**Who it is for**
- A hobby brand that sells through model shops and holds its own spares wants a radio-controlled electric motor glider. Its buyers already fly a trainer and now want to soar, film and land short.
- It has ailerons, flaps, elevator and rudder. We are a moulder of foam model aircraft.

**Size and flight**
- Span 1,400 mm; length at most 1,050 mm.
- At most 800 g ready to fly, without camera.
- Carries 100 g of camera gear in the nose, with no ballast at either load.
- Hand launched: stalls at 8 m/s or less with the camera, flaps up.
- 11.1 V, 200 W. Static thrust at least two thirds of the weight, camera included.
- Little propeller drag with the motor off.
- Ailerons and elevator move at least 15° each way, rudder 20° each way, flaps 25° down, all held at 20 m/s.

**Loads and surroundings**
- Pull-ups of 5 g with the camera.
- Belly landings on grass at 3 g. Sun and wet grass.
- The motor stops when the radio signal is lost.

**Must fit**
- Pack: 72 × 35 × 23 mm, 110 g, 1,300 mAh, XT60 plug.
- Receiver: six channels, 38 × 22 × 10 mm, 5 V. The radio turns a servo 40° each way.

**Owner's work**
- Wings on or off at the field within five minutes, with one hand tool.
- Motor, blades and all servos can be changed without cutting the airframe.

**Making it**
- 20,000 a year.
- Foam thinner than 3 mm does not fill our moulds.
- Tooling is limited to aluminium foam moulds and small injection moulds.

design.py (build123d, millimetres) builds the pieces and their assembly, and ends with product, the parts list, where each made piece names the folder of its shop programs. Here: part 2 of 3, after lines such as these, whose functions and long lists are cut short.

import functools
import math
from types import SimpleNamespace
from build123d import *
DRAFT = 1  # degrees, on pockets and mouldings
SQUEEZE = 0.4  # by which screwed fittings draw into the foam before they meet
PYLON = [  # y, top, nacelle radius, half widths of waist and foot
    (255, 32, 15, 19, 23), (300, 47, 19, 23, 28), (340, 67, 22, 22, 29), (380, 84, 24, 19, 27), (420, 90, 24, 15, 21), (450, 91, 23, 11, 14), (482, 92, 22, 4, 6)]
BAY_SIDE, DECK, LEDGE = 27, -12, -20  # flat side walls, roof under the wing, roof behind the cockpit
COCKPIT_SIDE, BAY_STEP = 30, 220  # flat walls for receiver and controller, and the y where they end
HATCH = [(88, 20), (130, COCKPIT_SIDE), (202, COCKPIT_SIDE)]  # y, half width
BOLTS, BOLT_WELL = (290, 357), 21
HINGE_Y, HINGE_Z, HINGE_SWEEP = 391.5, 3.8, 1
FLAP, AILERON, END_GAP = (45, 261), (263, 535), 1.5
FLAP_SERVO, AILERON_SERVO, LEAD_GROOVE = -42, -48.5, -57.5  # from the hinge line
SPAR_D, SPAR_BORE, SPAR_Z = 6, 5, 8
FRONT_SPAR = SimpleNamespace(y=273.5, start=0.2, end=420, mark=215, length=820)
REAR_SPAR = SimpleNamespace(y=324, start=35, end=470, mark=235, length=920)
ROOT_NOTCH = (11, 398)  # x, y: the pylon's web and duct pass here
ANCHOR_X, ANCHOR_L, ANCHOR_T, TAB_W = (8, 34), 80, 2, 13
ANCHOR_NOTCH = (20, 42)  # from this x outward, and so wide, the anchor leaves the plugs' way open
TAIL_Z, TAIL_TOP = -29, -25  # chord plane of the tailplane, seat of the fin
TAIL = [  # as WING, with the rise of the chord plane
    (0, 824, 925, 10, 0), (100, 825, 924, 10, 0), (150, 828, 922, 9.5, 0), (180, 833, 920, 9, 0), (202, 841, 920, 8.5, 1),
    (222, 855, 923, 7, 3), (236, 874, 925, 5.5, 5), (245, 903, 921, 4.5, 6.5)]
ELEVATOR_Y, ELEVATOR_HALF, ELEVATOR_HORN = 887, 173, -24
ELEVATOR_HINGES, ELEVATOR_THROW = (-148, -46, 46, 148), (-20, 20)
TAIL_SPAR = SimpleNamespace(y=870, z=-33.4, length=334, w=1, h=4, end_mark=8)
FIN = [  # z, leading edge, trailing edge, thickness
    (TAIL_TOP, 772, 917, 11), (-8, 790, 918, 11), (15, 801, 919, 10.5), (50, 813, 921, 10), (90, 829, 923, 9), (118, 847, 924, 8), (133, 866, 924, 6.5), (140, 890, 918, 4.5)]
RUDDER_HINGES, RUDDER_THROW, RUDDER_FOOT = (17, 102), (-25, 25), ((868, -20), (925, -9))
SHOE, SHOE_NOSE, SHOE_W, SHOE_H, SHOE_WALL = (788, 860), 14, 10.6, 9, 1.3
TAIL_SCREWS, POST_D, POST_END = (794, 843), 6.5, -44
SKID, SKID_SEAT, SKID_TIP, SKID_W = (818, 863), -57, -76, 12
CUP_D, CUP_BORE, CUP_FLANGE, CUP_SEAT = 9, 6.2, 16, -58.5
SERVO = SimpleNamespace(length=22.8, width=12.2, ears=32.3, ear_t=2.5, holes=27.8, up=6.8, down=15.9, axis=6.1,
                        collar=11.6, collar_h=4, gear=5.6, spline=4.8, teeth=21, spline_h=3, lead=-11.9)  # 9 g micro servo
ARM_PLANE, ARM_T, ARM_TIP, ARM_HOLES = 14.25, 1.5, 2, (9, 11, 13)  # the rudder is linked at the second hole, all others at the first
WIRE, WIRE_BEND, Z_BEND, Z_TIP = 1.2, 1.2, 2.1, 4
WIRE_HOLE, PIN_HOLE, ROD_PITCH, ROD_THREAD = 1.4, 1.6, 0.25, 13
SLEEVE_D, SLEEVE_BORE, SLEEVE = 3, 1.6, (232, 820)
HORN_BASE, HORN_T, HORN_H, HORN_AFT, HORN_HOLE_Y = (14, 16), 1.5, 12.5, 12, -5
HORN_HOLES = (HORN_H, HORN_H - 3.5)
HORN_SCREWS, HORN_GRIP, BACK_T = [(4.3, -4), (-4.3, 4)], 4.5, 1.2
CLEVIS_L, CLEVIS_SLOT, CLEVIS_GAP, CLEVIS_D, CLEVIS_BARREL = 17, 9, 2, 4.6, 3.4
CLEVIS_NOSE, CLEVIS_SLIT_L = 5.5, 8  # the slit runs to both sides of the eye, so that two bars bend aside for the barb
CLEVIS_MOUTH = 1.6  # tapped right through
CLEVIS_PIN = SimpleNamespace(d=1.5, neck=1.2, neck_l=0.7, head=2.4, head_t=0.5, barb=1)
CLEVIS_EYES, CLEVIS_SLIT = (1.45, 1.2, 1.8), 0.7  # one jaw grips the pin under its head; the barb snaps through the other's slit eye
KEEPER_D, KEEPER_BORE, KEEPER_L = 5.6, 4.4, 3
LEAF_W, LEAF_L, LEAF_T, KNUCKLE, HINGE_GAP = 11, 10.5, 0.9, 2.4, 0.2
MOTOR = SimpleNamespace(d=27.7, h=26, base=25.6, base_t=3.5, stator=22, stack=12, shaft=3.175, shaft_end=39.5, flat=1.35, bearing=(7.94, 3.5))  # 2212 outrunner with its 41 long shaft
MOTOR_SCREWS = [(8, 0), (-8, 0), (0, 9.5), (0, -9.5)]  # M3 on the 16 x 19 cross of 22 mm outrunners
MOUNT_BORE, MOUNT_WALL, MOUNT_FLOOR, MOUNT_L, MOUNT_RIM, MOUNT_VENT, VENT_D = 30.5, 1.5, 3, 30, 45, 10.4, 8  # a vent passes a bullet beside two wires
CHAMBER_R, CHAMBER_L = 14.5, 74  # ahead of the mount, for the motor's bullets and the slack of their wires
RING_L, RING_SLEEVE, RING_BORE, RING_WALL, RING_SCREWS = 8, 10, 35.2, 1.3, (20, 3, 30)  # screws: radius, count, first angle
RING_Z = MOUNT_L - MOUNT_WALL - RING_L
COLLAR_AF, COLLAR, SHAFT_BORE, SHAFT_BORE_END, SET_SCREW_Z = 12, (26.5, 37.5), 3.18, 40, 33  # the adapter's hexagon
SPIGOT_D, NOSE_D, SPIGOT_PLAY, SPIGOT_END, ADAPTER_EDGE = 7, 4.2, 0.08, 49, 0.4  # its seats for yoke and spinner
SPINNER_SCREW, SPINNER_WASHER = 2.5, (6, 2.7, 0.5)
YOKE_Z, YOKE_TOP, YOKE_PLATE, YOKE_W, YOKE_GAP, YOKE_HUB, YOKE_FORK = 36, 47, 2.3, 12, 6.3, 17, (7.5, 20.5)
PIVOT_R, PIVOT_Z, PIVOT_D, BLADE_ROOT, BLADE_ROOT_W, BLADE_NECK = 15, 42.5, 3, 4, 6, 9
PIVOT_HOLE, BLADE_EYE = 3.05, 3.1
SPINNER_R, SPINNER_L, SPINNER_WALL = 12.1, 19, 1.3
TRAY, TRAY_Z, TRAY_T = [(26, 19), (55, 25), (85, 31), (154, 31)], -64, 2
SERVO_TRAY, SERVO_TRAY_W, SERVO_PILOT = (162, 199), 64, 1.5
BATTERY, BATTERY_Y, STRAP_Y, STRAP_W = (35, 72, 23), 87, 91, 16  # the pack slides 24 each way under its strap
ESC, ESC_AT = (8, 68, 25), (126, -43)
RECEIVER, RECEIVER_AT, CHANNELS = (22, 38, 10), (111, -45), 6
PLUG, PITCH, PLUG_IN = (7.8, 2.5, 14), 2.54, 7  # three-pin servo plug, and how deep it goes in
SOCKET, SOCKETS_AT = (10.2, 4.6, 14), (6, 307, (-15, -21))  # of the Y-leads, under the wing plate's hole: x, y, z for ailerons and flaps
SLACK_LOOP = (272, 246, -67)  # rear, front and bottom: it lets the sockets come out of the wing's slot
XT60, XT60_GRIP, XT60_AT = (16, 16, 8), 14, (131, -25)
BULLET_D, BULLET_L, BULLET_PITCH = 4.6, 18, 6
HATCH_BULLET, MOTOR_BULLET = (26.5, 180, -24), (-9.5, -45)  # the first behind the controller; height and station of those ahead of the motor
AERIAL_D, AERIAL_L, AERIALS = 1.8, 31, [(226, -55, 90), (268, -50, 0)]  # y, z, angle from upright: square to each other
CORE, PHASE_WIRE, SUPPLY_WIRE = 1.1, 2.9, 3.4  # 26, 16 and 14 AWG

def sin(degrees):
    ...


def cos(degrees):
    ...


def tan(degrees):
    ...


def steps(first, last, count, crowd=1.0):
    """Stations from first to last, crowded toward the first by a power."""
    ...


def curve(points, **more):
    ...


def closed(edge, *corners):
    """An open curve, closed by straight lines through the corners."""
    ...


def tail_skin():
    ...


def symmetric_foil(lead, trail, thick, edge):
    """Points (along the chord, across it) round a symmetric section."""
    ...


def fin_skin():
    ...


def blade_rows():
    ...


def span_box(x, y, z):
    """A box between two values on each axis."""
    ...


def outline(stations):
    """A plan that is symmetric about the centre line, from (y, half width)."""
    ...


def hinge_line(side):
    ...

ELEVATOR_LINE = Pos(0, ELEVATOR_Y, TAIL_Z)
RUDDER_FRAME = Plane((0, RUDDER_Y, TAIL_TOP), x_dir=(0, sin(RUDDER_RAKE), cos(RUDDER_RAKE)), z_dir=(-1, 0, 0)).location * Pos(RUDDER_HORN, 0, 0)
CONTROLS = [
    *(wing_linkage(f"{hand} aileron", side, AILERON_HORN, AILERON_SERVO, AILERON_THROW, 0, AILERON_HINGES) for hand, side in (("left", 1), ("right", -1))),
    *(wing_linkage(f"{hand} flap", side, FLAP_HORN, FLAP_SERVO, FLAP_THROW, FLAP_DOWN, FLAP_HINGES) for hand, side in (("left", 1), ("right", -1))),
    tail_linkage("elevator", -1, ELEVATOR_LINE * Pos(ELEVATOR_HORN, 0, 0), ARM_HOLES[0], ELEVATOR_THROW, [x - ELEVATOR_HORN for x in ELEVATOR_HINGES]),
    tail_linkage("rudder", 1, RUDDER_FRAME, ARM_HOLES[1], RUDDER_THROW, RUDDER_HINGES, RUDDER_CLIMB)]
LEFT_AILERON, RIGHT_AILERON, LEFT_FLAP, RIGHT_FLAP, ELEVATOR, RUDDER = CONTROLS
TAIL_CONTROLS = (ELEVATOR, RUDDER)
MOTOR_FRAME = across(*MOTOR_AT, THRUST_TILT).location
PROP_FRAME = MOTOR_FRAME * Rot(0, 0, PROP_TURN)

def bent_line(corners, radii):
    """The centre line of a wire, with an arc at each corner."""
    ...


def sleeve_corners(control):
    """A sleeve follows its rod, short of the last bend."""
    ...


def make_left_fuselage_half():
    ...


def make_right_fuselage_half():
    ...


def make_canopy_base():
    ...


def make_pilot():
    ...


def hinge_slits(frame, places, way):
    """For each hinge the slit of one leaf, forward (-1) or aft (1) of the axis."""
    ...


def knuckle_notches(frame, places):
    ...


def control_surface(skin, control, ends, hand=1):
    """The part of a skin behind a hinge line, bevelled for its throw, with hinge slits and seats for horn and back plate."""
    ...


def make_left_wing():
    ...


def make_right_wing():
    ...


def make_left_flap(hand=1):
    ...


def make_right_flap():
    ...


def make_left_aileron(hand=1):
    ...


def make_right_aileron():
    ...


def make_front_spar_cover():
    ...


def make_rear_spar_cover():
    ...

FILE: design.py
def make_horn():
    """z = 0 lies on the control surface."""
    with BuildPart() as horn:
        with BuildSketch(Plane.YZ):
            Polygon((HORN_HOLE_Y - 2.8, -HORN_T), (HORN_HOLE_Y - 2.4, -HORN_H), (HORN_HOLE_Y + 2, -HORN_H - 1.3), (HORN_BASE[1] / 2 - 0.5, -HORN_T), align=None)
            with Locations((HORN_HOLE_Y, -HORN_H)):
                Circle(2.4)
        extrude(amount=HORN_T, both=True)
        with BuildSketch(Plane.XZ):
            Polygon(*outline([(0, 1.45), (-HORN_H / 2, 0.9), (-HORN_H - 3, 0.75)]), align=None)
        extrude(amount=HORN_BASE[1], both=True, mode=Mode.INTERSECT)
        with BuildSketch():
            RectangleRounded(*HORN_BASE, 2)
            with Locations(*HORN_SCREWS):
                Circle(1.1, mode=Mode.SUBTRACT)
        extrude(amount=-HORN_T)
        with Locations(*[Location((0, HORN_HOLE_Y, -z), (0, 90, 0)) for z in HORN_HOLES]):
            Cylinder(PIN_HOLE / 2, 4, mode=Mode.SUBTRACT)
    return horn.part


def make_horn_back_plate():
    """Its bosses pass through the foam and meet the horn."""
    with BuildPart() as plate:
        with BuildSketch(Plane.XY.offset(HORN_GRIP)):
            RectangleRounded(*HORN_BASE, 2)
        extrude(amount=BACK_T)
        with Locations(*HORN_SCREWS):
            Cone(2, 2.1, HORN_GRIP, align=(Align.CENTER, Align.CENTER, Align.MIN))
            Cylinder(0.8, 20, mode=Mode.SUBTRACT)
    return plate.part


def clevis_blank():
    """Its eyes lie along x at the origin, and its barrel toward -y."""
    r, barrel = CLEVIS_D / 2, CLEVIS_BARREL / 2
    with BuildPart() as clevis:
        with BuildSketch():
            Polygon((0, -CLEVIS_L), (barrel - 0.2, -CLEVIS_L), (barrel, -CLEVIS_SLOT - 3), (r, -CLEVIS_SLOT - 1), (r, CLEVIS_NOSE - 0.8), (r - 0.6, CLEVIS_NOSE), (0, CLEVIS_NOSE), align=None)
        revolve(axis=Axis.Y)
        Box(CLEVIS_GAP, 2 * CLEVIS_SLOT, 2 * CLEVIS_D, mode=Mode.SUBTRACT)
        with BuildSketch(Plane.YZ):
            Circle(CLEVIS_EYES[0] / 2)
        extrude(amount=-CLEVIS_D, mode=Mode.SUBTRACT)
        with BuildSketch(Plane.YZ):
            Circle(CLEVIS_EYES[1] / 2)
            SlotCenterToCenter(CLEVIS_SLIT_L, CLEVIS_SLIT)
        extrude(amount=CLEVIS_D, mode=Mode.SUBTRACT)
        with BuildSketch():  # the barb seats on a cone of 45 degrees, which lets it out again
            seat, barb, eye, room = CLEVIS_GAP / 2 + CLEVIS_PIN.neck_l - 0.06, CLEVIS_PIN.d / 2, CLEVIS_EYES[1] / 2, CLEVIS_EYES[2] / 2
            Polygon((seat - barb + eye, 0), (CLEVIS_D, 0), (CLEVIS_D, room), (seat - barb + room, room), (seat - barb + eye, eye), align=None)
        revolve(axis=Axis.X, mode=Mode.SUBTRACT)
    return clevis.part


def make_clevis():
    with BuildPart() as clevis:
        add(clevis_blank())
        with Locations(Location((0, -CLEVIS_L, 0), (90, 0, 0))):  # tapped for the rod
            CounterSinkHole(WIRE / 2, CLEVIS_MOUTH / 2, CLEVIS_L - CLEVIS_SLOT + 1, 90)
    return clevis.part


PIN_NECK = [(CLEVIS_D + CLEVIS_GAP) / 2 - 0.03 + z for z in (0, CLEVIS_PIN.neck_l)]  # from and to, under the head


def make_clevis_pin():
    """z = 0 lies under its head."""
    p, (start, end) = CLEVIS_PIN, PIN_NECK
    with BuildPart() as pin:
        with BuildSketch(Plane.XZ):
            Polygon((0, -p.head_t), (p.head / 2, -p.head_t), (p.head / 2, 0), (p.d / 2, 0), (p.d / 2, start), (p.neck / 2, start), (p.neck / 2, end), (p.d / 2, end),
                    (p.d / 2, end + 0.3), (p.neck / 2 - 0.1, end + p.barb), (0, end + p.barb), align=None)
        revolve(axis=Axis.Z)
    return pin.part


def make_clevis_keeper():
    """Stretched over the jaws, it holds them shut."""
    return tube(KEEPER_D, KEEPER_BORE, KEEPER_L)


def pushrod(control):
    with BuildPart() as rod:
        with BuildSketch(Plane(control.corners[0], z_dir=(0, 1, 0))):
            Circle(WIRE / 2)
        sweep(path=bent_line(control.corners, control.radii))
    return rod.part


def make_aileron_rod():
    return pushrod(LEFT_AILERON)


def make_flap_rod():
    return pushrod(LEFT_FLAP)


def make_elevator_rod():
    return pushrod(ELEVATOR)


def make_rudder_rod():
    return pushrod(RUDDER)


def tube(d, bore, length):
    with BuildPart() as piece:
        with BuildSketch():
            Circle(d / 2)
            Circle(bore / 2, mode=Mode.SUBTRACT)
        extrude(amount=length)
    return piece.part


def sleeve(control):
    corners = sleeve_corners(control)
    with BuildPart() as guide:
        with BuildSketch(Plane(corners[0], z_dir=(0, 1, 0))):
            Circle(SLEEVE_D / 2)
            Circle(SLEEVE_BORE / 2, mode=Mode.SUBTRACT)
        sweep(path=bent_line(corners, control.radii))
    return guide.part


def make_rod_sleeve():
    return sleeve(ELEVATOR)


def make_rudder_sleeve():
    return sleeve(RUDDER)


# ================================================================ tail
def make_tailplane():
    with BuildPart() as plane:
        add(tail_skin())
        add(span_box((-ELEVATOR_HALF - END_GAP, ELEVATOR_HALF + END_GAP), (-HINGE_GAP, 60), (-20, 20)).moved(ELEVATOR_LINE), mode=Mode.SUBTRACT)
        add([*knuckle_notches(ELEVATOR_LINE, ELEVATOR_HINGES), *hinge_slits(ELEVATOR_LINE, ELEVATOR_HINGES, -1)], mode=Mode.SUBTRACT)
        half = SHOE_W / 2 + SHOE_WALL + 0.4
        add(span_box((-half, half), (TAIL[0][1], ELEVATOR_Y), (TAIL_TOP + SQUEEZE, 0)), mode=Mode.SUBTRACT)  # seat of the fin's shoe
        with Locations((0, TAIL_SPAR.y, TAIL_SPAR.z)):
            Box(TAIL_SPAR.length + 2, TAIL_SPAR.w + 0.2, 2 * TAIL_SPAR.h, mode=Mode.SUBTRACT)
            with GridLocations(TAIL_SPAR.length + 1, 0, 2, 1):  # the slot ends in two short cross cuts
                Box(1.5, TAIL_SPAR.end_mark, 2, mode=Mode.SUBTRACT)
        with Locations((0, TAIL_SCREWS[1], TAIL_Z)):
            Cylinder(POST_D / 2 + 0.1, 30, mode=Mode.SUBTRACT)
    return plane.part


def make_elevator():
    return control_surface(tail_skin(), ELEVATOR, (-ELEVATOR_HALF - ELEVATOR_HORN, ELEVATOR_HALF - ELEVATOR_HORN))


def make_fin():
    with BuildPart() as fin:
        add(fin_skin())
        add(span_box((-60, 180), (-HINGE_GAP, 90), (-20, 20)).moved(RUDDER_FRAME), mode=Mode.SUBTRACT)
        add([*knuckle_notches(RUDDER_FRAME, RUDDER_HINGES), *hinge_slits(RUDDER_FRAME, RUDDER_HINGES, -1)], mode=Mode.SUBTRACT)
        with BuildSketch(Plane.XZ.offset(-SHOE[0] + 0.2)):  # tenon for the shoe
            with Locations((0, TAIL_TOP - 1)):
                Rectangle(20, SHOE_H + 1.2, align=(Align.CENTER, Align.MIN))
            with Locations((0, TAIL_TOP + SHOE_WALL)):
                Rectangle(SHOE_W - 0.1, SHOE_H, align=(Align.CENTER, Align.MIN), mode=Mode.SUBTRACT)
        extrude(amount=SHOE[0] - SHOE[1] - 0.4, mode=Mode.SUBTRACT)
    return fin.part


def make_rudder():
    with BuildPart() as rudder:
        add(control_surface(fin_skin(), RUDDER, (-40, 180)))
        with BuildSketch(Plane.YZ):  # clears the raised elevator
            Polygon(*RUDDER_FOOT, (RUDDER_FOOT[1][0], TAIL_Z), (RUDDER_FOOT[0][0], TAIL_Z), align=None)
        extrude(amount=10, both=True, mode=Mode.SUBTRACT)
    return rudder.part


def make_fin_shoe():
    """Glued round the fin's root; its posts pass through tailplane and boom and take the tail screws."""
    half, lean = SHOE_W / 2, SHOE_H * tan(0.6)
    with BuildPart() as shoe:
        with BuildSketch(Plane.XZ.offset(-SHOE[0])):
            with Locations((0, TAIL_TOP)):
                Trapezoid(2 * (half + SHOE_WALL + lean), SHOE_H, 89.4, align=(Align.CENTER, Align.MIN))
            with Locations((0, TAIL_TOP + SHOE_WALL)):
                Trapezoid(SHOE_W, SHOE_H, 90.6, align=(Align.CENTER, Align.MIN), mode=Mode.SUBTRACT)
        extrude(amount=SHOE[0] - SHOE[1])
        with BuildSketch(Plane.YZ):  # the cheeks rise from a flat toe
            toe, floor, top = SHOE[0] + SHOE_NOSE, TAIL_TOP + SHOE_WALL, TAIL_TOP + SHOE_H
            Polygon((SHOE[0], TAIL_TOP), (SHOE[1], TAIL_TOP), (SHOE[1] - SHOE_H * tan(DRAFT), top), (toe + SHOE_H, top), (toe, floor), (SHOE[0], floor), align=None)
        extrude(amount=10, both=True, mode=Mode.INTERSECT)
        with BuildSketch(Plane.XY.offset(TAIL_TOP)):
            Polygon(*outline([(SHOE[0], POST_D / 2 + 1), (toe, half + SHOE_WALL + 0.3), (SHOE[1], half + SHOE_WALL + 0.3)]), align=None)
        extrude(amount=SHOE_H, mode=Mode.INTERSECT)
        with Locations(*[(0, y, POST_END) for y in TAIL_SCREWS]):
            Cone(POST_D / 2 - 0.25, POST_D / 2, TAIL_TOP - POST_END, align=(Align.CENTER, Align.CENTER, Align.MIN))
            Cone(1.25, 1.05, 10, align=(Align.CENTER, Align.CENTER, Align.MIN), mode=Mode.SUBTRACT)
        with Locations(*[(0, y, POST_END + 10) for y in TAIL_SCREWS]):
            Cone(1.5, 1.7, TAIL_TOP - POST_END - 8, align=(Align.CENTER, Align.CENTER, Align.MIN), mode=Mode.SUBTRACT)
    return shoe.part


def screw_well(mouth):
    """Half the section of the well in which a tail screw's head sits."""
    floor = POST_END - 1.5
    return [(0, POST_END + 1), (0, mouth), (CUP_BORE / 2 + (floor - mouth) * tan(0.6), mouth), (CUP_BORE / 2, floor), (1.7, floor), (1.7, POST_END + 1)]


def make_screw_cup():
    mouth = CUP_SEAT - 1.2
    with BuildPart() as cup:
        with BuildSketch(Plane.XZ):
            Polygon((0, POST_END), (0, mouth), (CUP_FLANGE / 2, mouth), (CUP_FLANGE / 2, CUP_SEAT), (CUP_D / 2 + 0.1, CUP_SEAT), (CUP_D / 2 - 0.1, POST_END), align=None)
            Polygon(*screw_well(mouth), align=None, mode=Mode.SUBTRACT)
        revolve(axis=Axis.Z)
    return cup.part


def make_tail_skid():
    """A blade on a foot; the rear tail screw sits in its boss. The origin lies on that screw."""
    front, rear, foot = SKID[0] - TAIL_SCREWS[1], SKID[1] - TAIL_SCREWS[1], SKID_SEAT - 1.5
    with BuildPart() as skid:
        with BuildSketch(Plane.YZ):
            with BuildLine():
                Spline((front + 1, foot), (front * 0.55, SKID_TIP + 7), (0, SKID_TIP + 0.5), (rear * 0.55, SKID_TIP + 6), (rear - 1, foot))
                Line((rear - 1, foot), (front + 1, foot))
            make_face()
        extrude(amount=3, both=True)
        with BuildSketch(Plane.XZ):
            Polygon((1.4, foot), (0.9, SKID_TIP), (-0.9, SKID_TIP), (-1.4, foot), align=None)
        extrude(amount=40, both=True, mode=Mode.INTERSECT)
        with BuildSketch(Plane.XY.offset(SKID_SEAT)):
            with Locations((0, (front + rear) / 2)):
                RectangleRounded(SKID_W, rear - front, 5)
        extrude(amount=foot - SKID_SEAT)
        with BuildSketch(Plane.XZ):
            Polygon((0, POST_END), (0, SKID_TIP), (CUP_D / 2, SKID_TIP), (CUP_D / 2 + 0.4, foot), (CUP_D / 2 + 0.1, SKID_SEAT), (CUP_D / 2 - 0.1, POST_END), align=None)
        revolve(axis=Axis.Z)
        with BuildSketch(Plane.XZ):
            Polygon(*screw_well(SKID_TIP), align=None)
        revolve(axis=Axis.Z, mode=Mode.SUBTRACT)
    return skid.part


# ================================================================ propeller drive, along z from the motor's base
def ring_screws():
    radius, count, first = RING_SCREWS
    return [(radius * cos(first + 360 * k / count), radius * sin(first + 360 * k / count)) for k in range(count)]


def make_nacelle_ring():
    """Glued into the nacelle; the motor mount is screwed to it from behind."""
    bore, rim, front, back = RING_BORE / 2, MOUNT_RIM / 2, RING_Z - RING_SLEEVE, RING_Z + RING_L
    lean, floor = tan(0.6), back - RING_WALL
    with BuildPart() as ring:
        with BuildSketch(Plane.XZ):
            Polygon((bore, front), (bore + RING_WALL - 0.1, front), (bore + RING_WALL + (floor - front) * lean, floor), (rim - RING_WALL - 0.2, floor), (rim - RING_WALL, RING_Z),
                    (rim, RING_Z), (rim - RING_L * lean, back), (bore + 0.6, back), (bore + (back - front) * lean, back - 0.4), align=None)
        revolve(axis=Axis.Z)
        with Locations(*[(x, y, RING_Z) for x, y in ring_screws()]):
            Cone(1.95, 2.1, RING_L, align=(Align.CENTER, Align.CENTER, Align.MIN))
            Cone(0.72, 0.88, RING_L, align=(Align.CENTER, Align.CENTER, Align.MIN), mode=Mode.SUBTRACT)
    return ring.part


def make_motor_mount():
    """A cup that draws out aft with the motor in it."""
    inner, lean, under = MOUNT_BORE / 2, tan(DRAFT), MOUNT_L - MOUNT_WALL
    with BuildPart() as mount:
        with BuildSketch(Plane.XZ):
            Polygon((3.5, -MOUNT_FLOOR), (inner + MOUNT_WALL - 0.6, -MOUNT_FLOOR), (inner + MOUNT_WALL, 0.6 - MOUNT_FLOOR), (inner + MOUNT_WALL + (under + MOUNT_FLOOR) * lean, under), (MOUNT_RIM / 2, under),
                    (MOUNT_RIM / 2 - 0.1, MOUNT_L), (inner + MOUNT_L * lean + 0.6, MOUNT_L), (inner + MOUNT_L * lean, MOUNT_L - 0.6), (inner, 0), (3.5, 0), align=None)
            fillet(vertices().sort_by_distance((inner, 0))[0], 0.8)
        revolve(axis=Axis.Z)
        with Locations(*[(x, y, under) for x, y in ring_screws()]):
            Cylinder(1.1, 4 * MOUNT_WALL, mode=Mode.SUBTRACT)
        with Locations(*MOTOR_SCREWS):
            Cylinder(1.7, 3 * MOUNT_FLOOR, mode=Mode.SUBTRACT)
        with PolarLocations(MOUNT_VENT, 4, 45):  # cooling air and motor wires
            Cylinder(VENT_D / 2, 3 * MOUNT_FLOOR, mode=Mode.SUBTRACT)
    return mount.part


def make_prop_adapter():
    """Its hexagon drives the yoke. The spinner's screw tightens on its end, so that no plastic is squeezed."""
    corner, spigot, nose, edge = COLLAR_AF / 2 / cos(30), (SPIGOT_D - SPIGOT_PLAY) / 2, (NOSE_D - SPIGOT_PLAY) / 2, ADAPTER_EDGE
    with BuildPart() as adapter:
        with BuildSketch(Plane.XZ):  # the bore fits the 1/8 inch shaft
            Polygon((SHAFT_BORE / 2, COLLAR[0] + 0.3), (SHAFT_BORE / 2 + 0.3, COLLAR[0]), (corner - edge, COLLAR[0]), (corner + edge, COLLAR[0] + 2 * edge),
                    (corner + edge, COLLAR[1] - 2 * edge), (corner - edge, COLLAR[1]), (spigot, COLLAR[1]), (spigot, YOKE_TOP - 0.2 - edge), (spigot - edge, YOKE_TOP - 0.2),
                    (nose, YOKE_TOP - 0.2), (nose, SPIGOT_END - edge / 2), (nose - edge / 2, SPIGOT_END),
                    (SPINNER_SCREW / 2, SPIGOT_END), (SPINNER_SCREW / 2, SHAFT_BORE_END + 0.65), (1.5, SHAFT_BORE_END + 0.5), (1.5, SHAFT_BORE_END), (SHAFT_BORE / 2, SHAFT_BORE_END), align=None)
        revolve(axis=Axis.Z)
        with BuildSketch():
            RegularPolygon(COLLAR_AF / 2, 6, major_radius=False)
        extrude(amount=SPIGOT_END, mode=Mode.INTERSECT)
        with Locations(Location((0, COLLAR_AF / 2, SET_SCREW_Z), (-90, 0, 0))):
            Hole(1.5, COLLAR_AF / 2)
    return adapter.part


def yoke_blank():
    """As moulded. It slips onto the adapter, and nothing is pressed into it."""
    inner, reach = YOKE_FORK
    with BuildPart() as yoke:
        with BuildSketch(Plane.XY.offset(YOKE_Z)):
            RectangleRounded(2 * reach, YOKE_W, 1.5)
        extrude(amount=YOKE_TOP - YOKE_Z, taper=DRAFT)
        with BuildSketch(Plane.XY.offset(YOKE_Z)):
            Circle(YOKE_HUB / 2)
        extrude(amount=COLLAR[1] + 2 - YOKE_Z, taper=DRAFT)
        with BuildSketch(Plane.XY.offset(YOKE_Z + YOKE_PLATE)):  # forks, whose floor stops the opened blades
            with GridLocations(2 * (inner + reach / 2), 0, 2, 1):
                RectangleRounded(reach, YOKE_GAP, 1.5)
        extrude(amount=YOKE_TOP - YOKE_Z, taper=-0.6, mode=Mode.SUBTRACT)
        with BuildSketch(Plane.XY.offset(YOKE_Z)):  # socket for the adapter's hexagon
            RegularPolygon(COLLAR_AF / 2 + 0.1, 6, major_radius=False, rotation=30)
        extrude(amount=COLLAR[1] - YOKE_Z, mode=Mode.SUBTRACT)
        with BuildSketch(Plane.XY.offset(YOKE_Z)):
            Circle(SPIGOT_D / 2 - 0.1)
        extrude(amount=YOKE_TOP - YOKE_Z, taper=DRAFT, mode=Mode.SUBTRACT)
        with Locations((0, 0, COLLAR[1])):  # lead-in, which clears the adapter's corner
            Cone(SPIGOT_D / 2 + 0.6, SPIGOT_D / 2 - 0.4, 1, align=(Align.CENTER, Align.CENTER, Align.MIN), mode=Mode.SUBTRACT)
    return yoke.part


def make_yoke():
    with BuildPart() as yoke:
        add(yoke_blank())
        Cylinder(SPIGOT_D / 2, 2 * YOKE_TOP + 2, mode=Mode.SUBTRACT)  # sized in one jig with the pin holes, so that the blades run in balance
        with Locations(*[Location((x, 0, PIVOT_Z), (90, 0, 0)) for x in (PIVOT_R, -PIVOT_R)]):  # drilled, so that no weld line lies behind a pin
            Cylinder(PIVOT_HOLE / 2, 2 * YOKE_W, mode=Mode.SUBTRACT)
    return yoke.part


def make_blade():
    """Along x from its pivot, which lies along y."""
    sections = []
    for x, chord, thick, angle in blade_rows():
        points = symmetric_foil(-0.45 * chord, 0.55 * chord, thick, 0.9)
        sections.append(closed(curve([(x, v * sin(angle) - u * cos(angle), u * sin(angle) + v * cos(angle)) for u, v in points])))
    with BuildPart() as blade:
        with BuildSketch(Plane.XZ):
            Circle(BLADE_ROOT)
            stop = YOKE_Z + YOKE_PLATE - PIVOT_Z
            Polygon((0, BLADE_ROOT), (0, -BLADE_ROOT), (1, stop), (3, stop), (BLADE_NECK, -0.9), (BLADE_NECK, 0.9), (4.5, 2.85), (1.5, 3.8), align=None)  # it tapers into the aerofoil
        extrude(amount=BLADE_ROOT_W / 2, both=True)
        add(Solid.make_loft(sections))
        Cylinder(BLADE_EYE / 2, 10, rotation=(90, 0, 0), mode=Mode.SUBTRACT)
    return blade.part


def make_spinner():
    """z = 0 lies on the yoke."""
    r, length, wall = SPINNER_R, SPINNER_L, SPINNER_WALL
    well, floor = SPINNER_WASHER[0] / 2 + 0.2, SPIGOT_END - YOKE_TOP
    with BuildPart() as spinner:
        with BuildSketch(Plane.XZ):
            with BuildLine():
                ThreePointArc((r, 0), (r * 0.74, length / 2), (well + 0.9, length))
                Polyline((well + 0.9, length), (well + 0.2, length), (well, floor), (NOSE_D / 2, floor), (NOSE_D / 2, 0.3), (NOSE_D / 2 + 0.3, 0), (well + 1.1, 0), (well + 1.3, 13.5), (well + 2.4, 13.5))
                ThreePointArc((well + 2.4, 13.5), (r * 0.82 - wall, 7), (r - wall, 0))
                Line((r - wall, 0), (r, 0))
            make_face()
        revolve(axis=Axis.Z)
    return spinner.part


# ================================================================ bought units and standard parts
def pan_screw(d, length, head, high, point=0.0):
    with BuildPart() as screw:
        with BuildSketch(Plane.XZ):
            tip = (0.1 * d, point) if point else (0.38 * d, 0.12 * d)
            Polygon((0, -length), (tip[0], -length), (d / 2, tip[1] - length), (d / 2, 0), (head / 2, 0), (head / 2, 0.5 * high), (0.3 * head, high), (0, high), align=None)
        revolve(axis=Axis.Z)
        with Locations((0, 0, high)):  # cross recess
            Box(0.5 * head, 0.13 * head, high, mode=Mode.SUBTRACT)
            Box(0.13 * head, 0.5 * head, high, mode=Mode.SUBTRACT)
    return screw.part


def make_horn_screw():
    return pan_screw(2, 6.5, 3.8, 1.66, 1.6)


def make_servo_screw():
    return pan_screw(2, 9.5, 3.8, 1.66, 1.6)


def make_arm_screw():
    return pan_screw(2, 5, 4, 1.6)


def make_motor_screw():
    return pan_screw(3, 6, 5.6, 2.4)


def make_spinner_screw():
    return pan_screw(SPINNER_SCREW, 8, 5, 2.1)


def make_spinner_washer():
    return tube(*SPINNER_WASHER)


def make_wing_bolt():
    with BuildPart() as bolt:
        with BuildSketch(Plane.XZ):
            Polygon((0, -16), (1.2, -16), (1.5, -15.7), (1.5, -1.85), (3.35, 0), (0, 0), align=None)
        revolve(axis=Axis.Z)
        with BuildSketch():
            RegularPolygon(1, 6, major_radius=False)
        extrude(amount=-1.3, mode=Mode.SUBTRACT)
    return bolt.part


def make_tail_screw():
    return pan_screw(2.9, 9.5, 5.5, 2.41, 2.32)


def chamfered_round(d, length, edge):
    with BuildPart() as piece:
        Cylinder(d / 2, length, align=(Align.CENTER, Align.CENTER, Align.MIN))
        chamfer(piece.edges().filter_by(GeomType.CIRCLE), edge)
    return piece.part


def make_set_screw():
    with BuildPart() as screw:
        with Locations((0, 0, -5)):
            add(chamfered_round(3, 5, 0.3))
        with BuildSketch():
            RegularPolygon(0.75, 6, major_radius=False)
        extrude(amount=-1.5, mode=Mode.SUBTRACT)
    return screw.part


def make_blade_pin():
    """A shoulder screw: its nut tightens on the shoulder, and leaves the fork free."""
    r = PIVOT_D / 2 - 0.01
    with BuildPart() as pin:
        with BuildSketch(Plane.XZ):
            Polygon((0, 2), (2.3, 2), (2.5, 1.8), (2.5, 0), (r, 0), (r, 0.1 - YOKE_W), (r - 0.1, -YOKE_W), (1, -YOKE_W), (1, -YOKE_W - 3.2), (0.7, -YOKE_W - 3.5), (0, -YOKE_W - 3.5), align=None)
        revolve(axis=Axis.Z)
        with BuildSketch(Plane.XY.offset(2)):
            RegularPolygon(1, 6, major_radius=False)
        extrude(amount=-1.3, mode=Mode.SUBTRACT)
    return pin.part


def make_blade_nut():
    with BuildPart() as nut:
        with BuildSketch():
            RegularPolygon(2, 6, major_radius=False)
        extrude(amount=1.6)
        with Locations((0, 0, 1.6)):  # nylon collar
            Cone(1.9, 1.6, 0.6, align=(Align.CENTER, Align.CENTER, Align.MIN))
        Cylinder(1, 6, mode=Mode.SUBTRACT)
    return nut.part


def make_magnet():
    return chamfered_round(6, 3, 0.2)


def make_insert():
    with BuildPart() as insert:
        with Locations((0, 0, -5)):
            add(tube(4, 3, 5))
    return insert.part


def make_front_spar():
    return tube(SPAR_D, SPAR_BORE, FRONT_SPAR.length)


def make_rear_spar():
    return tube(SPAR_D, SPAR_BORE, REAR_SPAR.length)


def make_tail_spar():
    with BuildPart() as spar:
        Box(TAIL_SPAR.length, TAIL_SPAR.w, TAIL_SPAR.h, align=(Align.CENTER, Align.CENTER, Align.MIN))
    return spar.part


def hinge_leaf(way, knuckles):
    """A leaf forward (-1) or aft (1) of the pin, which lies along x; knuckles: from and to along the pin."""
    with BuildPart() as leaf:
        add(span_box((-LEAF_W / 2, LEAF_W / 2), sorted((way * (KNUCKLE / 2 + 0.2), way * LEAF_L)), (-LEAF_T / 2, LEAF_T / 2)))
        for x0, x1 in knuckles:
            with BuildSketch(Plane.YZ.offset(x0)):
                Circle(KNUCKLE / 2)
                with Locations((way * KNUCKLE / 2, 0)):
                    Rectangle(KNUCKLE / 2, LEAF_T)
            extrude(amount=x1 - x0)
        with Locations(*[(x, way * 6.5, 0) for x in (-2.7, 2.7)]):  # the glue keys through these
            Cylinder(1, 2, mode=Mode.SUBTRACT)
        Cylinder(0.45 if way < 0 else 0.5, LEAF_W, rotation=(0, 90, 0), mode=Mode.ADD if way < 0 else Mode.SUBTRACT)
    return leaf.part


def make_fixed_leaf():
    return hinge_leaf(-1, [(-LEAF_W / 2, -2.5), (2.5, LEAF_W / 2)])


def make_moving_leaf():
    return hinge_leaf(1, [(-2.4, 2.4)])


def make_servo_case():
    """z is the output's axis, and the ears' underside lies on z = 0."""
    s = SERVO
    middle = s.axis - s.length / 2
    with BuildPart() as case:
        with BuildSketch(Plane.XY.offset(-s.down)):
            with Locations((middle, 0)):
                RectangleRounded(s.length, s.width, 0.6)
        extrude(amount=s.down + s.up)
        for z in (s.up / 2, s.lead + 1.7):  # seams between lid, middle and floor
            with BuildSketch(Plane.XY.offset(z)):
                with Locations((middle, 0)):
                    Rectangle(s.length + 1, s.width + 1)
                    Rectangle(s.length - 0.5, s.width - 0.5, mode=Mode.SUBTRACT)
            extrude(amount=0.25, mode=Mode.SUBTRACT)
        with BuildSketch():
            with Locations((middle, 0)):
                RectangleRounded(s.ears, s.width, 1)
                with GridLocations(s.holes, 0, 2, 1):
                    Circle(1.1, mode=Mode.SUBTRACT)
        extrude(amount=s.ear_t)
        with BuildSketch(Plane.XY.offset(s.up)):
            Circle(s.collar / 2)
            with Locations((-s.collar / 2 - 0.15 * s.gear, 0)):
                Circle(s.gear / 2)
        extrude(amount=s.collar_h)
        with Locations((0, 0, s.up + s.collar_h)):
            Hole(s.spline / 2 + 0.05, 4)
        with Locations((s.axis, 0, s.lead)):  # where the lead comes out
            Box(3, 3.9, 1.7, mode=Mode.SUBTRACT)
    return case.part


def spline_teeth():
    return [((SERVO.spline / 2 - 0.25 * (k % 2)) * cos(180 * k / SERVO.teeth), (SERVO.spline / 2 - 0.25 * (k % 2)) * sin(180 * k / SERVO.teeth)) for k in range(2 * SERVO.teeth)]


def make_servo_output():
    collar = SERVO.up + SERVO.collar_h
    with BuildPart() as output:
        with BuildSketch(Plane.XY.offset(collar - 3.9)):
            Circle(SERVO.spline / 2)
        extrude(amount=4.2)
        with BuildSketch(Plane.XY.offset(collar + 0.3)):
            Polygon(*spline_teeth(), align=None)
        extrude(amount=SERVO.spline_h - 0.3)
        with Locations((0, 0, collar + SERVO.spline_h)):
            Hole(1, 4.5)
    return output.part


def make_servo_arm(hole=WIRE_HOLE, radii=ARM_HOLES):
    collar, top = SERVO.up + SERVO.collar_h, ARM_PLANE + ARM_T / 2
    with BuildPart() as arm:
        with BuildSketch(Plane.XY.offset(top)):
            Polygon((2.7, 0), (ARM_TIP, radii[-1]), (-ARM_TIP, radii[-1]), (-2.7, 0), align=None)
            with Locations((0, radii[-1])):
                Circle(ARM_TIP)
            with Locations(*[(0, radius) for radius in radii]):
                Circle(hole / 2, mode=Mode.SUBTRACT)
        extrude(amount=-ARM_T)
        with BuildSketch(Plane.XY.offset(top)):
            Circle(3.6)
        extrude(amount=collar + 0.5 - top)
        with BuildSketch(Plane.XY.offset(collar)):
            Polygon(*spline_teeth(), align=None)
        extrude(amount=SERVO.spline_h, mode=Mode.SUBTRACT)
        with Locations((0, 0, top)):
            Hole(1.1)
    return arm.part


def make_tail_servo_arm():
    return make_servo_arm(PIN_HOLE, ARM_HOLES[:2])


STATOR_TUBE, STATOR_TOP = 10, 22  # the tube that carries the stator and both bearings
MOTOR_BEARINGS = (0, STATOR_TOP - MOTOR.bearing[1])


def make_motor_base():
    with BuildPart() as base:
        with BuildSketch():
            Circle(MOTOR.base / 2)
            with PolarLocations(MOTOR.base / 2 - 0.5, 4, 45):  # open between the four arms
                Circle(5, mode=Mode.SUBTRACT)
            with Locations(*MOTOR_SCREWS):
                Circle(1.5, mode=Mode.SUBTRACT)
        extrude(amount=MOTOR.base_t)
        Cylinder(STATOR_TUBE / 2, STATOR_TOP, align=(Align.CENTER, Align.CENTER, Align.MIN))
        Cylinder(3, 3 * STATOR_TOP, mode=Mode.SUBTRACT)
        with Locations(*[(0, 0, z) for z in MOTOR_BEARINGS]):
            Cylinder(MOTOR.bearing[0] / 2, MOTOR.bearing[1], align=(Align.CENTER, Align.CENTER, Align.MIN), mode=Mode.SUBTRACT)
    return base.part


def make_motor_windings():
    with BuildPart() as stator:
        with Locations((0, 0, (MOTOR.base_t + STATOR_TOP) / 2 + 0.5)):
            Cylinder(MOTOR.stator / 2, MOTOR.stack)  # the steel teeth
            Cylinder(MOTOR.stator / 2 - 1, MOTOR.stack + 5)  # the coils stand out at both ends
            Cylinder(STATOR_TUBE / 2, MOTOR.h, mode=Mode.SUBTRACT)
            with PolarLocations(9.5, 12):
                Box(6, 0.9, MOTOR.h, mode=Mode.SUBTRACT)
    return stator.part


def make_motor_bearing():
    d, width = MOTOR.bearing
    with BuildPart() as bearing:
        add(tube(d, MOTOR.shaft + 0.03, width))
        with Locations((0, 0, -0.7), (0, 0, width - 0.3)):  # shields
            add(tube(d - 1.4, MOTOR.shaft + 1.4, 1), mode=Mode.SUBTRACT)
    return bearing.part


def make_motor_bell():
    with BuildPart() as bell:
        with BuildSketch(Plane.XY.offset(MOTOR.base_t + 0.7)):
            Circle(MOTOR.d / 2)
            Circle(MOTOR.d / 2 - 1, mode=Mode.SUBTRACT)
        extrude(amount=MOTOR.h - MOTOR.base_t - 2.7)
        with Locations((0, 0, (MOTOR.base_t + STATOR_TOP) / 2 + 0.5)):
            with PolarLocations(MOTOR.stator / 2 + 1.15, 14):  # magnets
                Box(1.7, 4, MOTOR.stack)
        with BuildSketch(Plane.XY.offset(MOTOR.h - 2)):
            Circle(MOTOR.d / 2)
            with PolarLocations(8.7, 6):  # air windows
                Circle(2.8, mode=Mode.SUBTRACT)
        extrude(amount=2)
        with BuildSketch(Plane.XZ):  # shaft, with its clip and its shoulder on the inner rings
            r = MOTOR.shaft / 2
            Polygon((0, -1.5), (r, -1.5), (r, -0.6), (2.2, -0.6), (2.2, -0.1), (r, -0.1), (r, STATOR_TOP + 0.1), (2.2, STATOR_TOP + 0.1), (2.2, MOTOR.h),
                    (r, MOTOR.h), (r, MOTOR.shaft_end - 0.3), (r - 0.3, MOTOR.shaft_end), (0, MOTOR.shaft_end), align=None)
        revolve(axis=Axis.Z)
        with Locations((MOTOR.flat + 1, 0, SET_SCREW_Z)):  # flat for the set screw
            Box(2, 4, 4, mode=Mode.SUBTRACT)
    return bell.part


def make_controller_board():
    """Six switching transistors under a heat plate, regulator, processor and input capacitor. Its middle is the origin, and it stands on edge."""
    thick, length, wide = ESC
    with BuildPart() as board:
        Box(1.2, length, wide - 3)
        with Locations(*[(-1.35, y, z) for y in (8, 17) for z in (-7, 0, 7)]):
            Box(1.5, 6, 5)
        with Locations((-2.8, 12.5, 0)):
            Box(1.4, 20, wide - 6)
        with Locations((2.05, 10, 0), (2.05, -4, 4)):
            Box(2.9, 8, 8)
        with Locations((0, 8 - length / 2, 0)):
            Cylinder(thick / 2 - 0.5, 12, rotation=(90, 0, 0))
    return board.part


def make_controller_sleeve():
    thick, length, wide = ESC
    with BuildPart() as sleeve:
        with BuildSketch(Plane.XZ):
            RectangleRounded(thick, wide, 2.5)
            RectangleRounded(thick - 1, wide - 1, 2, mode=Mode.SUBTRACT)
        extrude(amount=length / 2 - 1, both=True)
    return sleeve.part


def channel(k):
    """Where plug k sits in the receiver's end."""
    return Plane(((k - (CHANNELS - 1) / 2) * PITCH, RECEIVER[1] / 2 - PLUG_IN, RECEIVER[2] / 2), x_dir=(0, 0, 1), z_dir=(0, 1, 0)).location


AERIAL_ROOTS = [(-RECEIVER[0] / 2, y, 2.5) for y in (-6, -12)]

def make_receiver_case():
    wide, length, high = RECEIVER
    with BuildPart() as case:
        with BuildSketch():
            RectangleRounded(wide, length, 2)
        extrude(amount=high)
        with Locations((0, 0, high / 2)):
            Box(wide - 2, length - 2, high - 1.8, mode=Mode.SUBTRACT)
        with Locations(channel((CHANNELS - 1) / 2)):
            Box(PLUG[0] + 0.4, CHANNELS * PITCH + 0.4, PLUG[2], align=(Align.CENTER, Align.CENTER, Align.MIN), mode=Mode.SUBTRACT)
        with Locations(*[Location(root, (0, 90, 0)) for root in AERIAL_ROOTS]):
            Cylinder(0.8, 4, mode=Mode.SUBTRACT)
    return case.part


def make_receiver_board():
    wide, length, high = RECEIVER
    with BuildPart() as board:
        add(span_box((1 - wide / 2, wide / 2 - 1), (1 - length / 2, length / 2 - PLUG_IN), (0.9, 1.9)))
        with Locations((0, -11, 2.65), (-5, -1, 2.65), (5, -1, 2.65)):  # radio, processor, regulator
            Box(6, 6, 1.5)
        with Locations(channel((CHANNELS - 1) / 2)):  # angled pin header
            Box(PLUG[0], CHANNELS * PITCH, PITCH, align=(Align.CENTER, Align.CENTER, Align.MAX))
        with Locations(*[channel(k) for k in range(CHANNELS)]):
            with GridLocations(PITCH, 0, 3, 1):
                Box(0.64, 0.64, 5.5, align=(Align.CENTER, Align.CENTER, Align.MIN))
    return board.part


def make_aerial():
    return chamfered_round(AERIAL_D, AERIAL_L, 0.3)


def plug_outline(play=0.0):
    """Two corners are cut off as its key."""
    w, t = PLUG[0] / 2 + play, PLUG[1] / 2 + play
    return [(-w, -t), (w, -t), (w, t - 0.6), (w - 0.6, t), (0.6 - w, t), (-w, t - 0.6)]


def make_servo_plug():
    with BuildPart() as plug:
        with BuildSketch():
            Polygon(*plug_outline(), align=None)
        extrude(amount=PLUG[2])
        with GridLocations(PITCH, 0, 3, 1):
            Box(0.6, 0.6, 12, mode=Mode.SUBTRACT)  # sprung contacts
    return plug.part


IN_SOCKET = Pos(0, 0, SOCKET[2] - PLUG_IN)


def make_y_socket():
    with BuildPart() as socket:
        with BuildSketch():
            RectangleRounded(*SOCKET[:2], 0.8)
        extrude(amount=SOCKET[2])
        with BuildSketch(Plane(IN_SOCKET)):
            Polygon(*plug_outline(0.05), align=None)
        extrude(amount=PLUG_IN, mode=Mode.SUBTRACT)
        with Locations(IN_SOCKET), GridLocations(PITCH, 0, 3, 1):
            Box(0.64, 0.64, 5.5, align=(Align.CENTER, Align.CENTER, Align.MIN))
    return socket.part


XT60_POLES = 7.2


def xt60_outline(less=0.0):
    """The XT60's keyed section, across y."""
    w, h = XT60[0] / 2 - less, XT60[2] / 2 - less
    return [(-w, -h), (w - 2, -h), (w, 2 - h), (w, h - 2), (w - 2, h), (-w, h)]


def make_power_socket():
    with BuildPart() as socket:
        with BuildSketch(Plane.XZ):
            Polygon(*xt60_outline(), align=None)
        extrude(amount=-XT60[1])
        with BuildSketch(Plane.XZ):
            Polygon(*xt60_outline(0.9), align=None)
            with GridLocations(XT60_POLES, 0, 2, 1):
                Circle(1.75, mode=Mode.SUBTRACT)
        extrude(amount=-8, mode=Mode.SUBTRACT)
    return socket.part


def make_power_plug():
    with BuildPart() as plug:
        with BuildSketch(Plane.XZ):
            Polygon(*xt60_outline(0.1), align=None)
        extrude(amount=XT60_GRIP)
        with BuildSketch(Plane.XZ):
            Polygon(*xt60_outline(1), align=None)
            with GridLocations(XT60_POLES, 0, 2, 1):
                Circle(1.73, mode=Mode.SUBTRACT)
        extrude(amount=-7.5)
    return plug.part


def make_bullet_connector():
    with BuildPart() as bullet:
        add(chamfered_round(BULLET_D, BULLET_L, 0.8))
        Cylinder(PHASE_WIRE / 2, 40, mode=Mode.SUBTRACT)
    return bullet.part


def make_battery():
    wide, length, high = BATTERY
    with BuildPart() as battery:
        with BuildSketch(Plane.XZ):
            with Locations(*[(0, high * (k + 0.5) / 3) for k in range(3)]):  # three cells in a shrunk sleeve
                RectangleRounded(wide, high / 3, 1.5)
            with Locations((0, high / 2)):
                Rectangle(wide - 1, high - 4)
        extrude(amount=length / 2, both=True)
    return battery.part


def make_battery_strap():
    wide, _, high = BATTERY
    with BuildPart() as strap:
        with BuildSketch(Plane.XZ):
            with Locations((0, (high - TRAY_T) / 2)):
                RectangleRounded(wide + 2, high + TRAY_T + 2, 2)
                RectangleRounded(wide, high + TRAY_T, 1, mode=Mode.SUBTRACT)
        extrude(amount=STRAP_W / 2, both=True)
    return strap.part


# ================================================================ places
PITCH_ANGLE = math.degrees(math.atan2(FIN[-1][0] - PYLON[4][1], FIN[-1][1] - PYLON[4][0]))
POSE = Pos(0, 0, FIN[-1][0] * cos(PITCH_ANGLE) - FIN[-1][1] * sin(PITCH_ANGLE)) * Rot(180 - PITCH_ANGLE, 0, 0)
SIDES = (Location(), Rot(0, 0, 180))
ANCHORS = [Pos(0, sum(BOLTS) / 2, 0) * side for side in SIDES]
BLADES = [PROP_FRAME * side * Pos(PIVOT_R, 0, PIVOT_Z) for side in SIDES]
HINGES = [(c, x) for c in CONTROLS for x in c.hinges]
CLEVISES = [*(c.clevis for c in CONTROLS), *(c.rod * Rot(0, 0, 180) * Rot(0, 90, 0) for c in TAIL_CONTROLS)]
ESC_PLACE = Pos(COCKPIT_SIDE - ESC[0] / 2, *ESC_AT)
RECEIVER_PLACE = Plane((-COCKPIT_SIDE, *RECEIVER_AT), x_dir=(0, 0, -1), z_dir=(1, 0, 0)).location
POWER_PLACE = Pos(0, *XT60_AT) * Rot(0, 0, 180)  # loose on its leads, just under the sill and a finger's width from either wall
SOCKETS = [Pos(side * SOCKETS_AT[0], SOCKETS_AT[1], z) * Rot(-90, 0, 0) for z in SOCKETS_AT[2] for side in (1, -1)]
PLUGS = [*(RECEIVER_PLACE * channel(k) for k in range(5)), *(place * IN_SOCKET for place in SOCKETS)]
HATCH_BULLETS = [Pos(HATCH_BULLET[0], HATCH_BULLET[1], HATCH_BULLET[2] - BULLET_PITCH * k) * Rot(-90, 0, 0) for k in range(3)]
MOTOR_BULLETS = [MOTOR_FRAME * Pos(BULLET_PITCH * (k - 1), *MOTOR_BULLET) for k in range(3)]
AERIAL_PLACES = [Pos(AERIAL_D / 2 - BAY_SIDE, y, z) * Rot(-angle, 0, 0) for y, z, angle in AERIALS]
FLIP = Rot(180, 0, 0)


def point(place, at=(0, 0, 0)):
    return [round(v, 4) for v in (POSE * place * Pos(*at)).position]


def way(place, direction):
    return [round(v, 6) for v in ((POSE * place * Pos(*direction)).position - (POSE * place).position).normalized()]


def at(place, offset=(0, 0, 0)):
    return (place * Pos(*offset)).position


def cable(d, finish, leaves, *points, arrives):
    """A cable through points of the airframe; a point may be given with its direction as a pair."""
    places = [Vector(p[0] if isinstance(p, list) else p) for p in points]
    ways = [Vector(leaves), *((c - b).normalized() + (b - a).normalized() for a, b, c in zip(places, places[1:], places[2:])), Vector(arrives)]
    ways = [Vector(p[1]) if isinstance(p, list) else w for p, w in zip(points, ways)]
    return {"d": d, "finish": finish, "through": [["airframe", point(Pos(p)), way(Location(), w)] for p, w in zip(places, ways)]}


FORE, AFT, UP, DOWN, LEFT, RIGHT = (0, -1, 0), (0, 1, 0), (0, 0, 1), (0, 0, -1), (1, 0, 0), (-1, 0, 0)
LEAD_CORES = {-1: "brown plastic", 0: "red plastic", 1: "orange plastic"}  # ground, 5 V and signal of a flat servo lead


def servo_lead_start(control, core):
    start = at(control.case, (SERVO.axis - 1.5, core * CORE, SERVO.lead))
    return start, at(control.case, (1, 0, 0)) - at(control.case)


def flat(core, middle, heading, across=LEFT):
    """Where a core of a flat lead lies beside the lead's middle."""
    heading = Vector(heading).normalized()
    return [Vector(middle) + (Vector(across) - heading * heading.dot(Vector(across))).normalized() * (core * CORE), heading]


def contact(k, core, aside=0.0):
    """Where a core enters the back of plug k."""
    return at(PLUGS[k], (core * PITCH, aside, PLUG[2]))


def wing_lead(k, height, root, core):
    """From a wing servo along the groove, and down through the wing plate to its plug."""
    control, bend = CONTROLS[k], 4.6
    side, (start, heading), end = control.side, servo_lead_start(control, core), contact(5 + k, core)
    line, x = hinge_line(side), (hinge_line(side).inverse() * Pos(start)).position.X
    inward, lift = at(line, (-side, 0, 0)) - at(line), -side * core * CORE
    shallow = [(abs(x) - 30, 2), (ANCHOR_X[1] + 10, 2)] * (k < 2) + [(ANCHOR_NOTCH[0] + 3, height)]
    groove = [[at(line, (side * u, LEAD_GROOVE, z + lift - HINGE_Z)), inward] for u, z in ((abs(x) - bend, SERVO.width / 2), *shallow, (root + bend, height))]
    drop = at(line, (side * root + core * CORE, LEAD_GROOVE, height - HINGE_Z - bend))
    return cable(CORE, LEAD_CORES[core], heading, start, *groove, [drop, DOWN], flat(core, (side * (root + SOCKETS_AT[0]) / 2, drop.Y + 3 * (k > 1), end.Z + 6), DOWN), end, arrives=FORE)


def y_tail(k, core):
    """From a wing's socket, past the front funnel, through a loop of slack and over the elevator's rod to the receiver. Two tails share a plug."""
    side, nest, layer = CONTROLS[k].side, 3 * (k > 1), 1.3 * (k - 1.5)
    x, z, (rear, front, bottom) = side * 10, SOCKETS_AT[2][k > 1], SLACK_LOOP
    middle = [((x, BOLTS[0], z), FORE), ((x, rear + nest, z - 12), DOWN), ((x, rear + nest, bottom + 14), DOWN), ((x, (rear + front) / 2, bottom - nest), FORE),
              ((x, front - nest, bottom + 14), UP), ((x, front - nest, -42), UP), ((x - 3, front - 16, -29 - layer), (-0.4, -1, 0)), ((-24, HATCH[-1][0] - 12, -31 - layer), FORE)]
    return cable(CORE, LEAD_CORES[core], FORE, at(SOCKETS[k], (core * PITCH, 0, 0)), *(flat(core, *p) for p in middle), contact(1 + k // 2, core, -side * CORE / 2), arrives=FORE)


def tail_lead(control, plug, via, core):
    """From a tail servo, up between the two trays to the receiver."""
    start, heading = servo_lead_start(control, core)
    return cable(CORE, LEAD_CORES[core], heading, start, *(flat(core, *p) for p in via), contact(plug, core), arrives=FORE)


def throttle_lead(core):
    """From the controller, across the pack ahead of the hatch, and over the receiver to its back."""
    start, end = at(ESC_PLACE, (0, -ESC[1] / 2, ESC[2] / 2 - 2)), contact(0, 0)
    middle = [((start.X - 7, start.Y - 7, -36), RIGHT, AFT), ((end.X + 10, start.Y - 7, -36), RIGHT, AFT), ((end.X + 2, start.Y + 4, -31), AFT),
              ((end.X, end.Y + 4, -29), AFT), ((end.X, end.Y + 10, -34), DOWN)]
    return cable(CORE, LEAD_CORES[core], FORE, flat(core, start, FORE, RIGHT)[0], *(flat(core, *p) for p in middle), contact(0, core), arrives=FORE)


def aerial_lead(k):
    """Coaxial, along the right wall."""
    start, end, wall = at(RECEIVER_PLACE, AERIAL_ROOTS[k]), at(AERIAL_PLACES[k]), CORE - COCKPIT_SIDE
    top, low = start.Z + 7 + 2 * k, AERIALS[0][1] + 3 * k
    onward = [[(end.X + 3, BAY_STEP + 2, low), AFT], [(end.X, end.Y - 8, low - 6), AFT]] if k else []
    return cable(CORE, "grey plastic", UP, start, [(wall, start.Y + 9, top), AFT], [(wall, SERVO_TRAY[0] - 12, top), AFT], [(wall, SERVO_TRAY[1], low + 2), AFT],
                 *onward, end, arrives=(AFT, UP)[k])


def pack_lead(pole, finish):
    """From the pack's back up to its plug."""
    end, low = at(POWER_PLACE, (pole * XT60_POLES / 2, -XT60_GRIP, 0)), TRAY_Z + 8
    r = (end.Z - low) / 2
    return cable(SUPPLY_WIRE, finish, AFT, (end.X, BATTERY_Y + BATTERY[1] / 2, low), [(end.X, end.Y, low), AFT], [(end.X, end.Y + r, low + r), UP], end, arrives=FORE)


def supply_lead(pole, finish):
    """From the controller's front, in a bight over the pack, to its socket."""
    start, end = at(ESC_PLACE, (0, -ESC[1] / 2, -6 * pole - 1)), at(POWER_PLACE, (pole * XT60_POLES / 2, XT60[1], 0))
    turn, r = start.Y - 20 - 6 * pole, (start.X - end.X) / 2
    return cable(SUPPLY_WIRE, finish, FORE, start, [(start.X, turn, -35 - 2 * pole), (0, -1, 0.3)], [(end.X + r, turn - r, -30 - 2 * pole), RIGHT], [(end.X, turn, -27), AFT], end, arrives=AFT)


def phase_wire(k, finish):
    """From the controller to a bullet in the hatch. An extension runs on along the bay and up the pylon, and lies in a loop ahead of the motor's own bullet."""
    x, lane, duct = 3 * (k - 1), (BAY_SIDE - 5, -24 - 4 * k), ROOT_NOTCH[1] + 16
    shaft, turn, apex = at(MOTOR_FRAME, UP) - at(MOTOR_FRAME), -MOTOR_BULLET[0], 9 - CHAMBER_L
    vent = Vector(MOUNT_VENT + 1.7 * cos(240 - 120 * k), 1.7 * sin(240 - 120 * k)).rotate(Axis.Z, -45)
    through = lambda place, heading: [[at(place, (0, 0, z)), heading] for z in (0, BULLET_L)]
    return cable(PHASE_WIRE, finish, AFT, at(ESC_PLACE, (0, ESC[1] / 2, 9 - BULLET_PITCH * k)), *through(HATCH_BULLETS[k], AFT),
                 [(lane[0], BAY_STEP, lane[1]), AFT], [(lane[0], BOLTS[1] - 8, lane[1]), AFT], [(x, duct - 16, lane[1] + 2 * k), AFT], [(x, duct, -6), UP], [(x, duct, 42), UP],
                 [at(MOTOR_FRAME, (x, turn, -38)), -shaft], [at(MOTOR_FRAME, (x, turn, apex + turn)), -shaft], [at(MOTOR_FRAME, (4 * (k - 1), 0, apex)), at(MOTOR_FRAME, FORE) - at(MOTOR_FRAME)],
                 [at(MOTOR_FRAME, (BULLET_PITCH * (k - 1), -turn, apex + turn)), shaft], *through(MOTOR_BULLETS[k], shaft),
                 [at(MOTOR_FRAME, vent + (0, 0, -MOUNT_FLOOR - 2)), shaft], at(MOTOR_FRAME, vent * 0.95 + (0, 0, MOTOR.base_t + 1.3)), arrives=shaft)


def copies(name, *numbers):
    return [f"{name}-{k}" for k in numbers]


def hinge_numbers(control):
    return [k for k, (c, _) in enumerate(HINGES, 1) if c is control]


SURFACES = ["Left aileron-1", "Right aileron-1", "Left flap-1", "Right flap-1", "Elevator-1", "Rudder-1"]
CARRIERS = ["Left wing-1", "Right wing-1", "Left wing-1", "Right wing-1", "Tailplane-1", "Fin-1"]
RODS = ["Aileron rod-1", "Aileron rod-2", "Flap rod-1", "Flap rod-2", "Elevator rod-1", "Rudder rod-1"]
HALVES = ["Left fuselage half-1", "Right fuselage half-1"]
ARMS = [*copies("Servo arm", 1, 2, 3, 4), *copies("Tail servo arm", 1, 2)]
Y_SOCKETS = [*copies("Y-lead socket", 1, 2, 3), "Reversing socket-1"]
SLEEVES = ["Rod sleeve-1", "Rudder sleeve-1"]


def clevis_numbers(k):
    return [k] if k < 5 else [k, k + 2]


def control_bodies(k, c):
    return {c.name: [SURFACES[k - 1], f"Horn-{k}", f"Horn back plate-{k}", *copies("Horn screw", 2 * k - 1, 2 * k), *copies("Moving leaf", *hinge_numbers(c))],
            f"{c.name} arm": [f"Servo output-{k}", ARMS[k - 1], f"Arm screw-{k}"],
            f"{c.name} rod": [RODS[k - 1], *(f"{name}-{n}" for n in clevis_numbers(k) for name in ("Clevis", "Clevis pin", "Clevis keeper"))]}


def control_joints(c):
    angles = steps(*c.throw, 9)
    ends = lambda turn: [round(pick(map(turn, angles)), 2) for pick in (min, max)]
    # A tail rod's front clevis also tilts a little, by the play of its pin and the give of the wire.
    link = {"type": "ball", "range": {"tilt": [-2, 2], "lean": [-2, 2], "turn": ends(c.rod_turn)}} if c in TAIL_CONTROLS else {"type": "hinge", "range": ends(c.rod_turn)}
    return [{"name": c.name, "type": "hinge", "on": "airframe", "moves": c.name, "at": point(c.frame, (c.hinges[0], 0, 0)), "axis": way(c.frame, RIGHT), "range": [a - c.drawn for a in c.throw]},
            {"name": f"{c.name} servo", "type": "hinge", "on": "airframe", "moves": f"{c.name} arm", "at": point(c.case, (0, 0, SERVO.up + 2)), "axis": way(c.output, UP), "range": ends(c.arm_turn)},
            {"name": f"{c.name} link", "on": f"{c.name} arm", "moves": f"{c.name} rod", "at": point(c.rod), "axis": way(c.output, UP), **link}]


def control_joins(k, c):
    # A wing servo's case lies on sticky tape, from which it pulls off once its clamp is unscrewed.
    servo = [] if c in TAIL_CONTROLS else [[name, CARRIERS[k - 1], "glue"] for name in (f"Servo case-{k}", *copies("Clamp block", 2 * k - 1, 2 * k))]
    return [*servo,
            *([f"Fixed leaf-{n}", CARRIERS[k - 1], "glue"] for n in hinge_numbers(c)), *([f"Moving leaf-{n}", SURFACES[k - 1], "glue"] for n in hinge_numbers(c)),
            *([f"{name}-{n}", f"Clevis-{n}", "press"] for n in clevis_numbers(k) for name in ("Clevis pin", "Clevis keeper"))]


def put(names, place=None, direction=None, travel=20, **more):
    step = {"put": [names] if isinstance(names, str) else names, **more}
    return {**step, "from": way(place, direction), "travel": travel} if direction else step


def put_along(names, *moves):
    """moves: (direction in the airframe, length), from its place outward."""
    return {"put": [names], "path": [[v * length for v in way(BODY, direction)] for direction, length in moves]}


BODY = Location()


def surface_group(k, c):
    return {"group": f"{c.name} surface", "steps": [
        put(SURFACES[k - 1]), put(f"Horn back plate-{k}", c.horn, UP), put(f"Horn-{k}", c.horn, DOWN), put(copies("Horn screw", 2 * k - 1, 2 * k), c.horn, DOWN, 25),
        *(put([f"Fixed leaf-{n}", f"Moving leaf-{n}"], c.surface, FORE, 25) for n in hinge_numbers(c))]}


def clevis_group(n):
    return {"group": f"clevis {n}", "steps": [put(f"Clevis-{n}"), put(f"Clevis keeper-{n}", CLEVISES[n - 1], FORE, 15)]}


def pin_clevis(n):
    return put(f"Clevis pin-{n}", CLEVISES[n - 1], RIGHT, 10)


def servo_group(k, c):
    """A wing servo with its link; the arm is threaded over the rod's Z-bend first."""
    return {"group": f"{c.name} servo", "steps": [
        put(RODS[k - 1]), put(ARMS[k - 1], along=RODS[k - 1]), put([f"Servo case-{k}", f"Servo output-{k}"], c.case, DOWN), put(f"Arm screw-{k}", c.case, UP), put(f"@clevis {k}", c.clevis, AFT)]}


def tail_servo_steps(k):
    """Screwed to the tray from above, so that it can be changed through the hatch."""
    return [put([f"Servo case-{k}", f"Servo output-{k}"], BODY, UP, 30), put(copies("Servo screw", 2 * k - 9, 2 * k - 8), BODY, UP), put(ARMS[k - 1], BODY, UP), put(f"Arm screw-{k}", BODY, UP)]


def wing_steps(n, hand):
    """Builds wing n aside, as a group."""
    ks = (n, n + 2)
    screws = [m for k in ks for m in (2 * k - 1, 2 * k)]
    return [*(group(k, CONTROLS[k - 1]) for k in ks for group in (surface_group, servo_group)),
            {"group": f"{hand} anchor", "steps": [put(f"Wing anchor-{n}"), put(f"Insert-{n}", BODY, UP)]},
            {"group": f"{hand} wing", "steps": [
                put(CARRIERS[n - 1]), put(f"@{hand} anchor", BODY, DOWN), put([f"Front spar cover-{n}", f"Rear spar cover-{n}"], BODY, DOWN),
                put(copies("Clamp block", *screws), BODY, DOWN),
                *(step for k in ks for c in [CONTROLS[k - 1]] for step in (
                    put(f"@{c.name} surface", c.frame, AFT, 30), put(f"@{c.name} servo", BODY, DOWN, 35), pin_clevis(k))),
                put(f"{hand.capitalize()} servo guard-1", BODY, DOWN, 25), put(f"Servo clamp-{n}", BODY, DOWN, 25), put(copies("Clamp screw", *screws), BODY, DOWN)]}]


def made(material, finish, **more):
    return {"material": material, "finish": finish, **more}


def bought(name, material, finish, grams, **more):
    return {"bought": name, "material": material, "finish": finish, "grams": grams, **more}


def thread(male, d, pitch, start, end):
    return {"male": male, "d": d, "pitch": pitch, "from": list(start), "to": list(end)}


def rod_threads(control):
    corners = control.corners
    ends = [(corners[-1], corners[-2])] + [(corners[0], corners[1])] * (control in TAIL_CONTROLS)
    return [thread(True, WIRE, ROD_PITCH, end, end + (inner - end).normalized() * ROD_THREAD) for end, inner in ends]


def servo_move(**angles):
    return {f"{c.name} servo": round(c.arm_turn(angles[key]), 1) for c in CONTROLS if (key := c.name.replace(" ", "_")) in angles}


if __name__ == "__main__":
    foam = {
        "Left fuselage half": make_left_fuselage_half(), "Right fuselage half": make_right_fuselage_half(), "Left wing": make_left_wing(), "Right wing": make_right_wing(),
        "Left aileron": make_left_aileron(), "Right aileron": make_right_aileron(), "Left flap": make_left_flap(), "Right flap": make_right_flap(),
        "Front spar cover": make_front_spar_cover(), "Rear spar cover": make_rear_spar_cover(), "Tailplane": make_tailplane(), "Elevator": make_elevator(),
        "Fin": make_fin(), "Rudder": make_rudder(), "Canopy base": make_canopy_base(), "Pilot": make_pilot()}
    case, output, arm, arm_screw = make_servo_case(), make_servo_output(), make_servo_arm(), make_arm_screw()
    horn, back_plate, horn_screw, clevis = make_horn(), make_horn_back_plate(), make_horn_screw(), make_clevis()
    clevis_pin, keeper, bullet, socket = make_clevis_pin(), make_clevis_keeper(), make_bullet_connector(), make_y_socket()
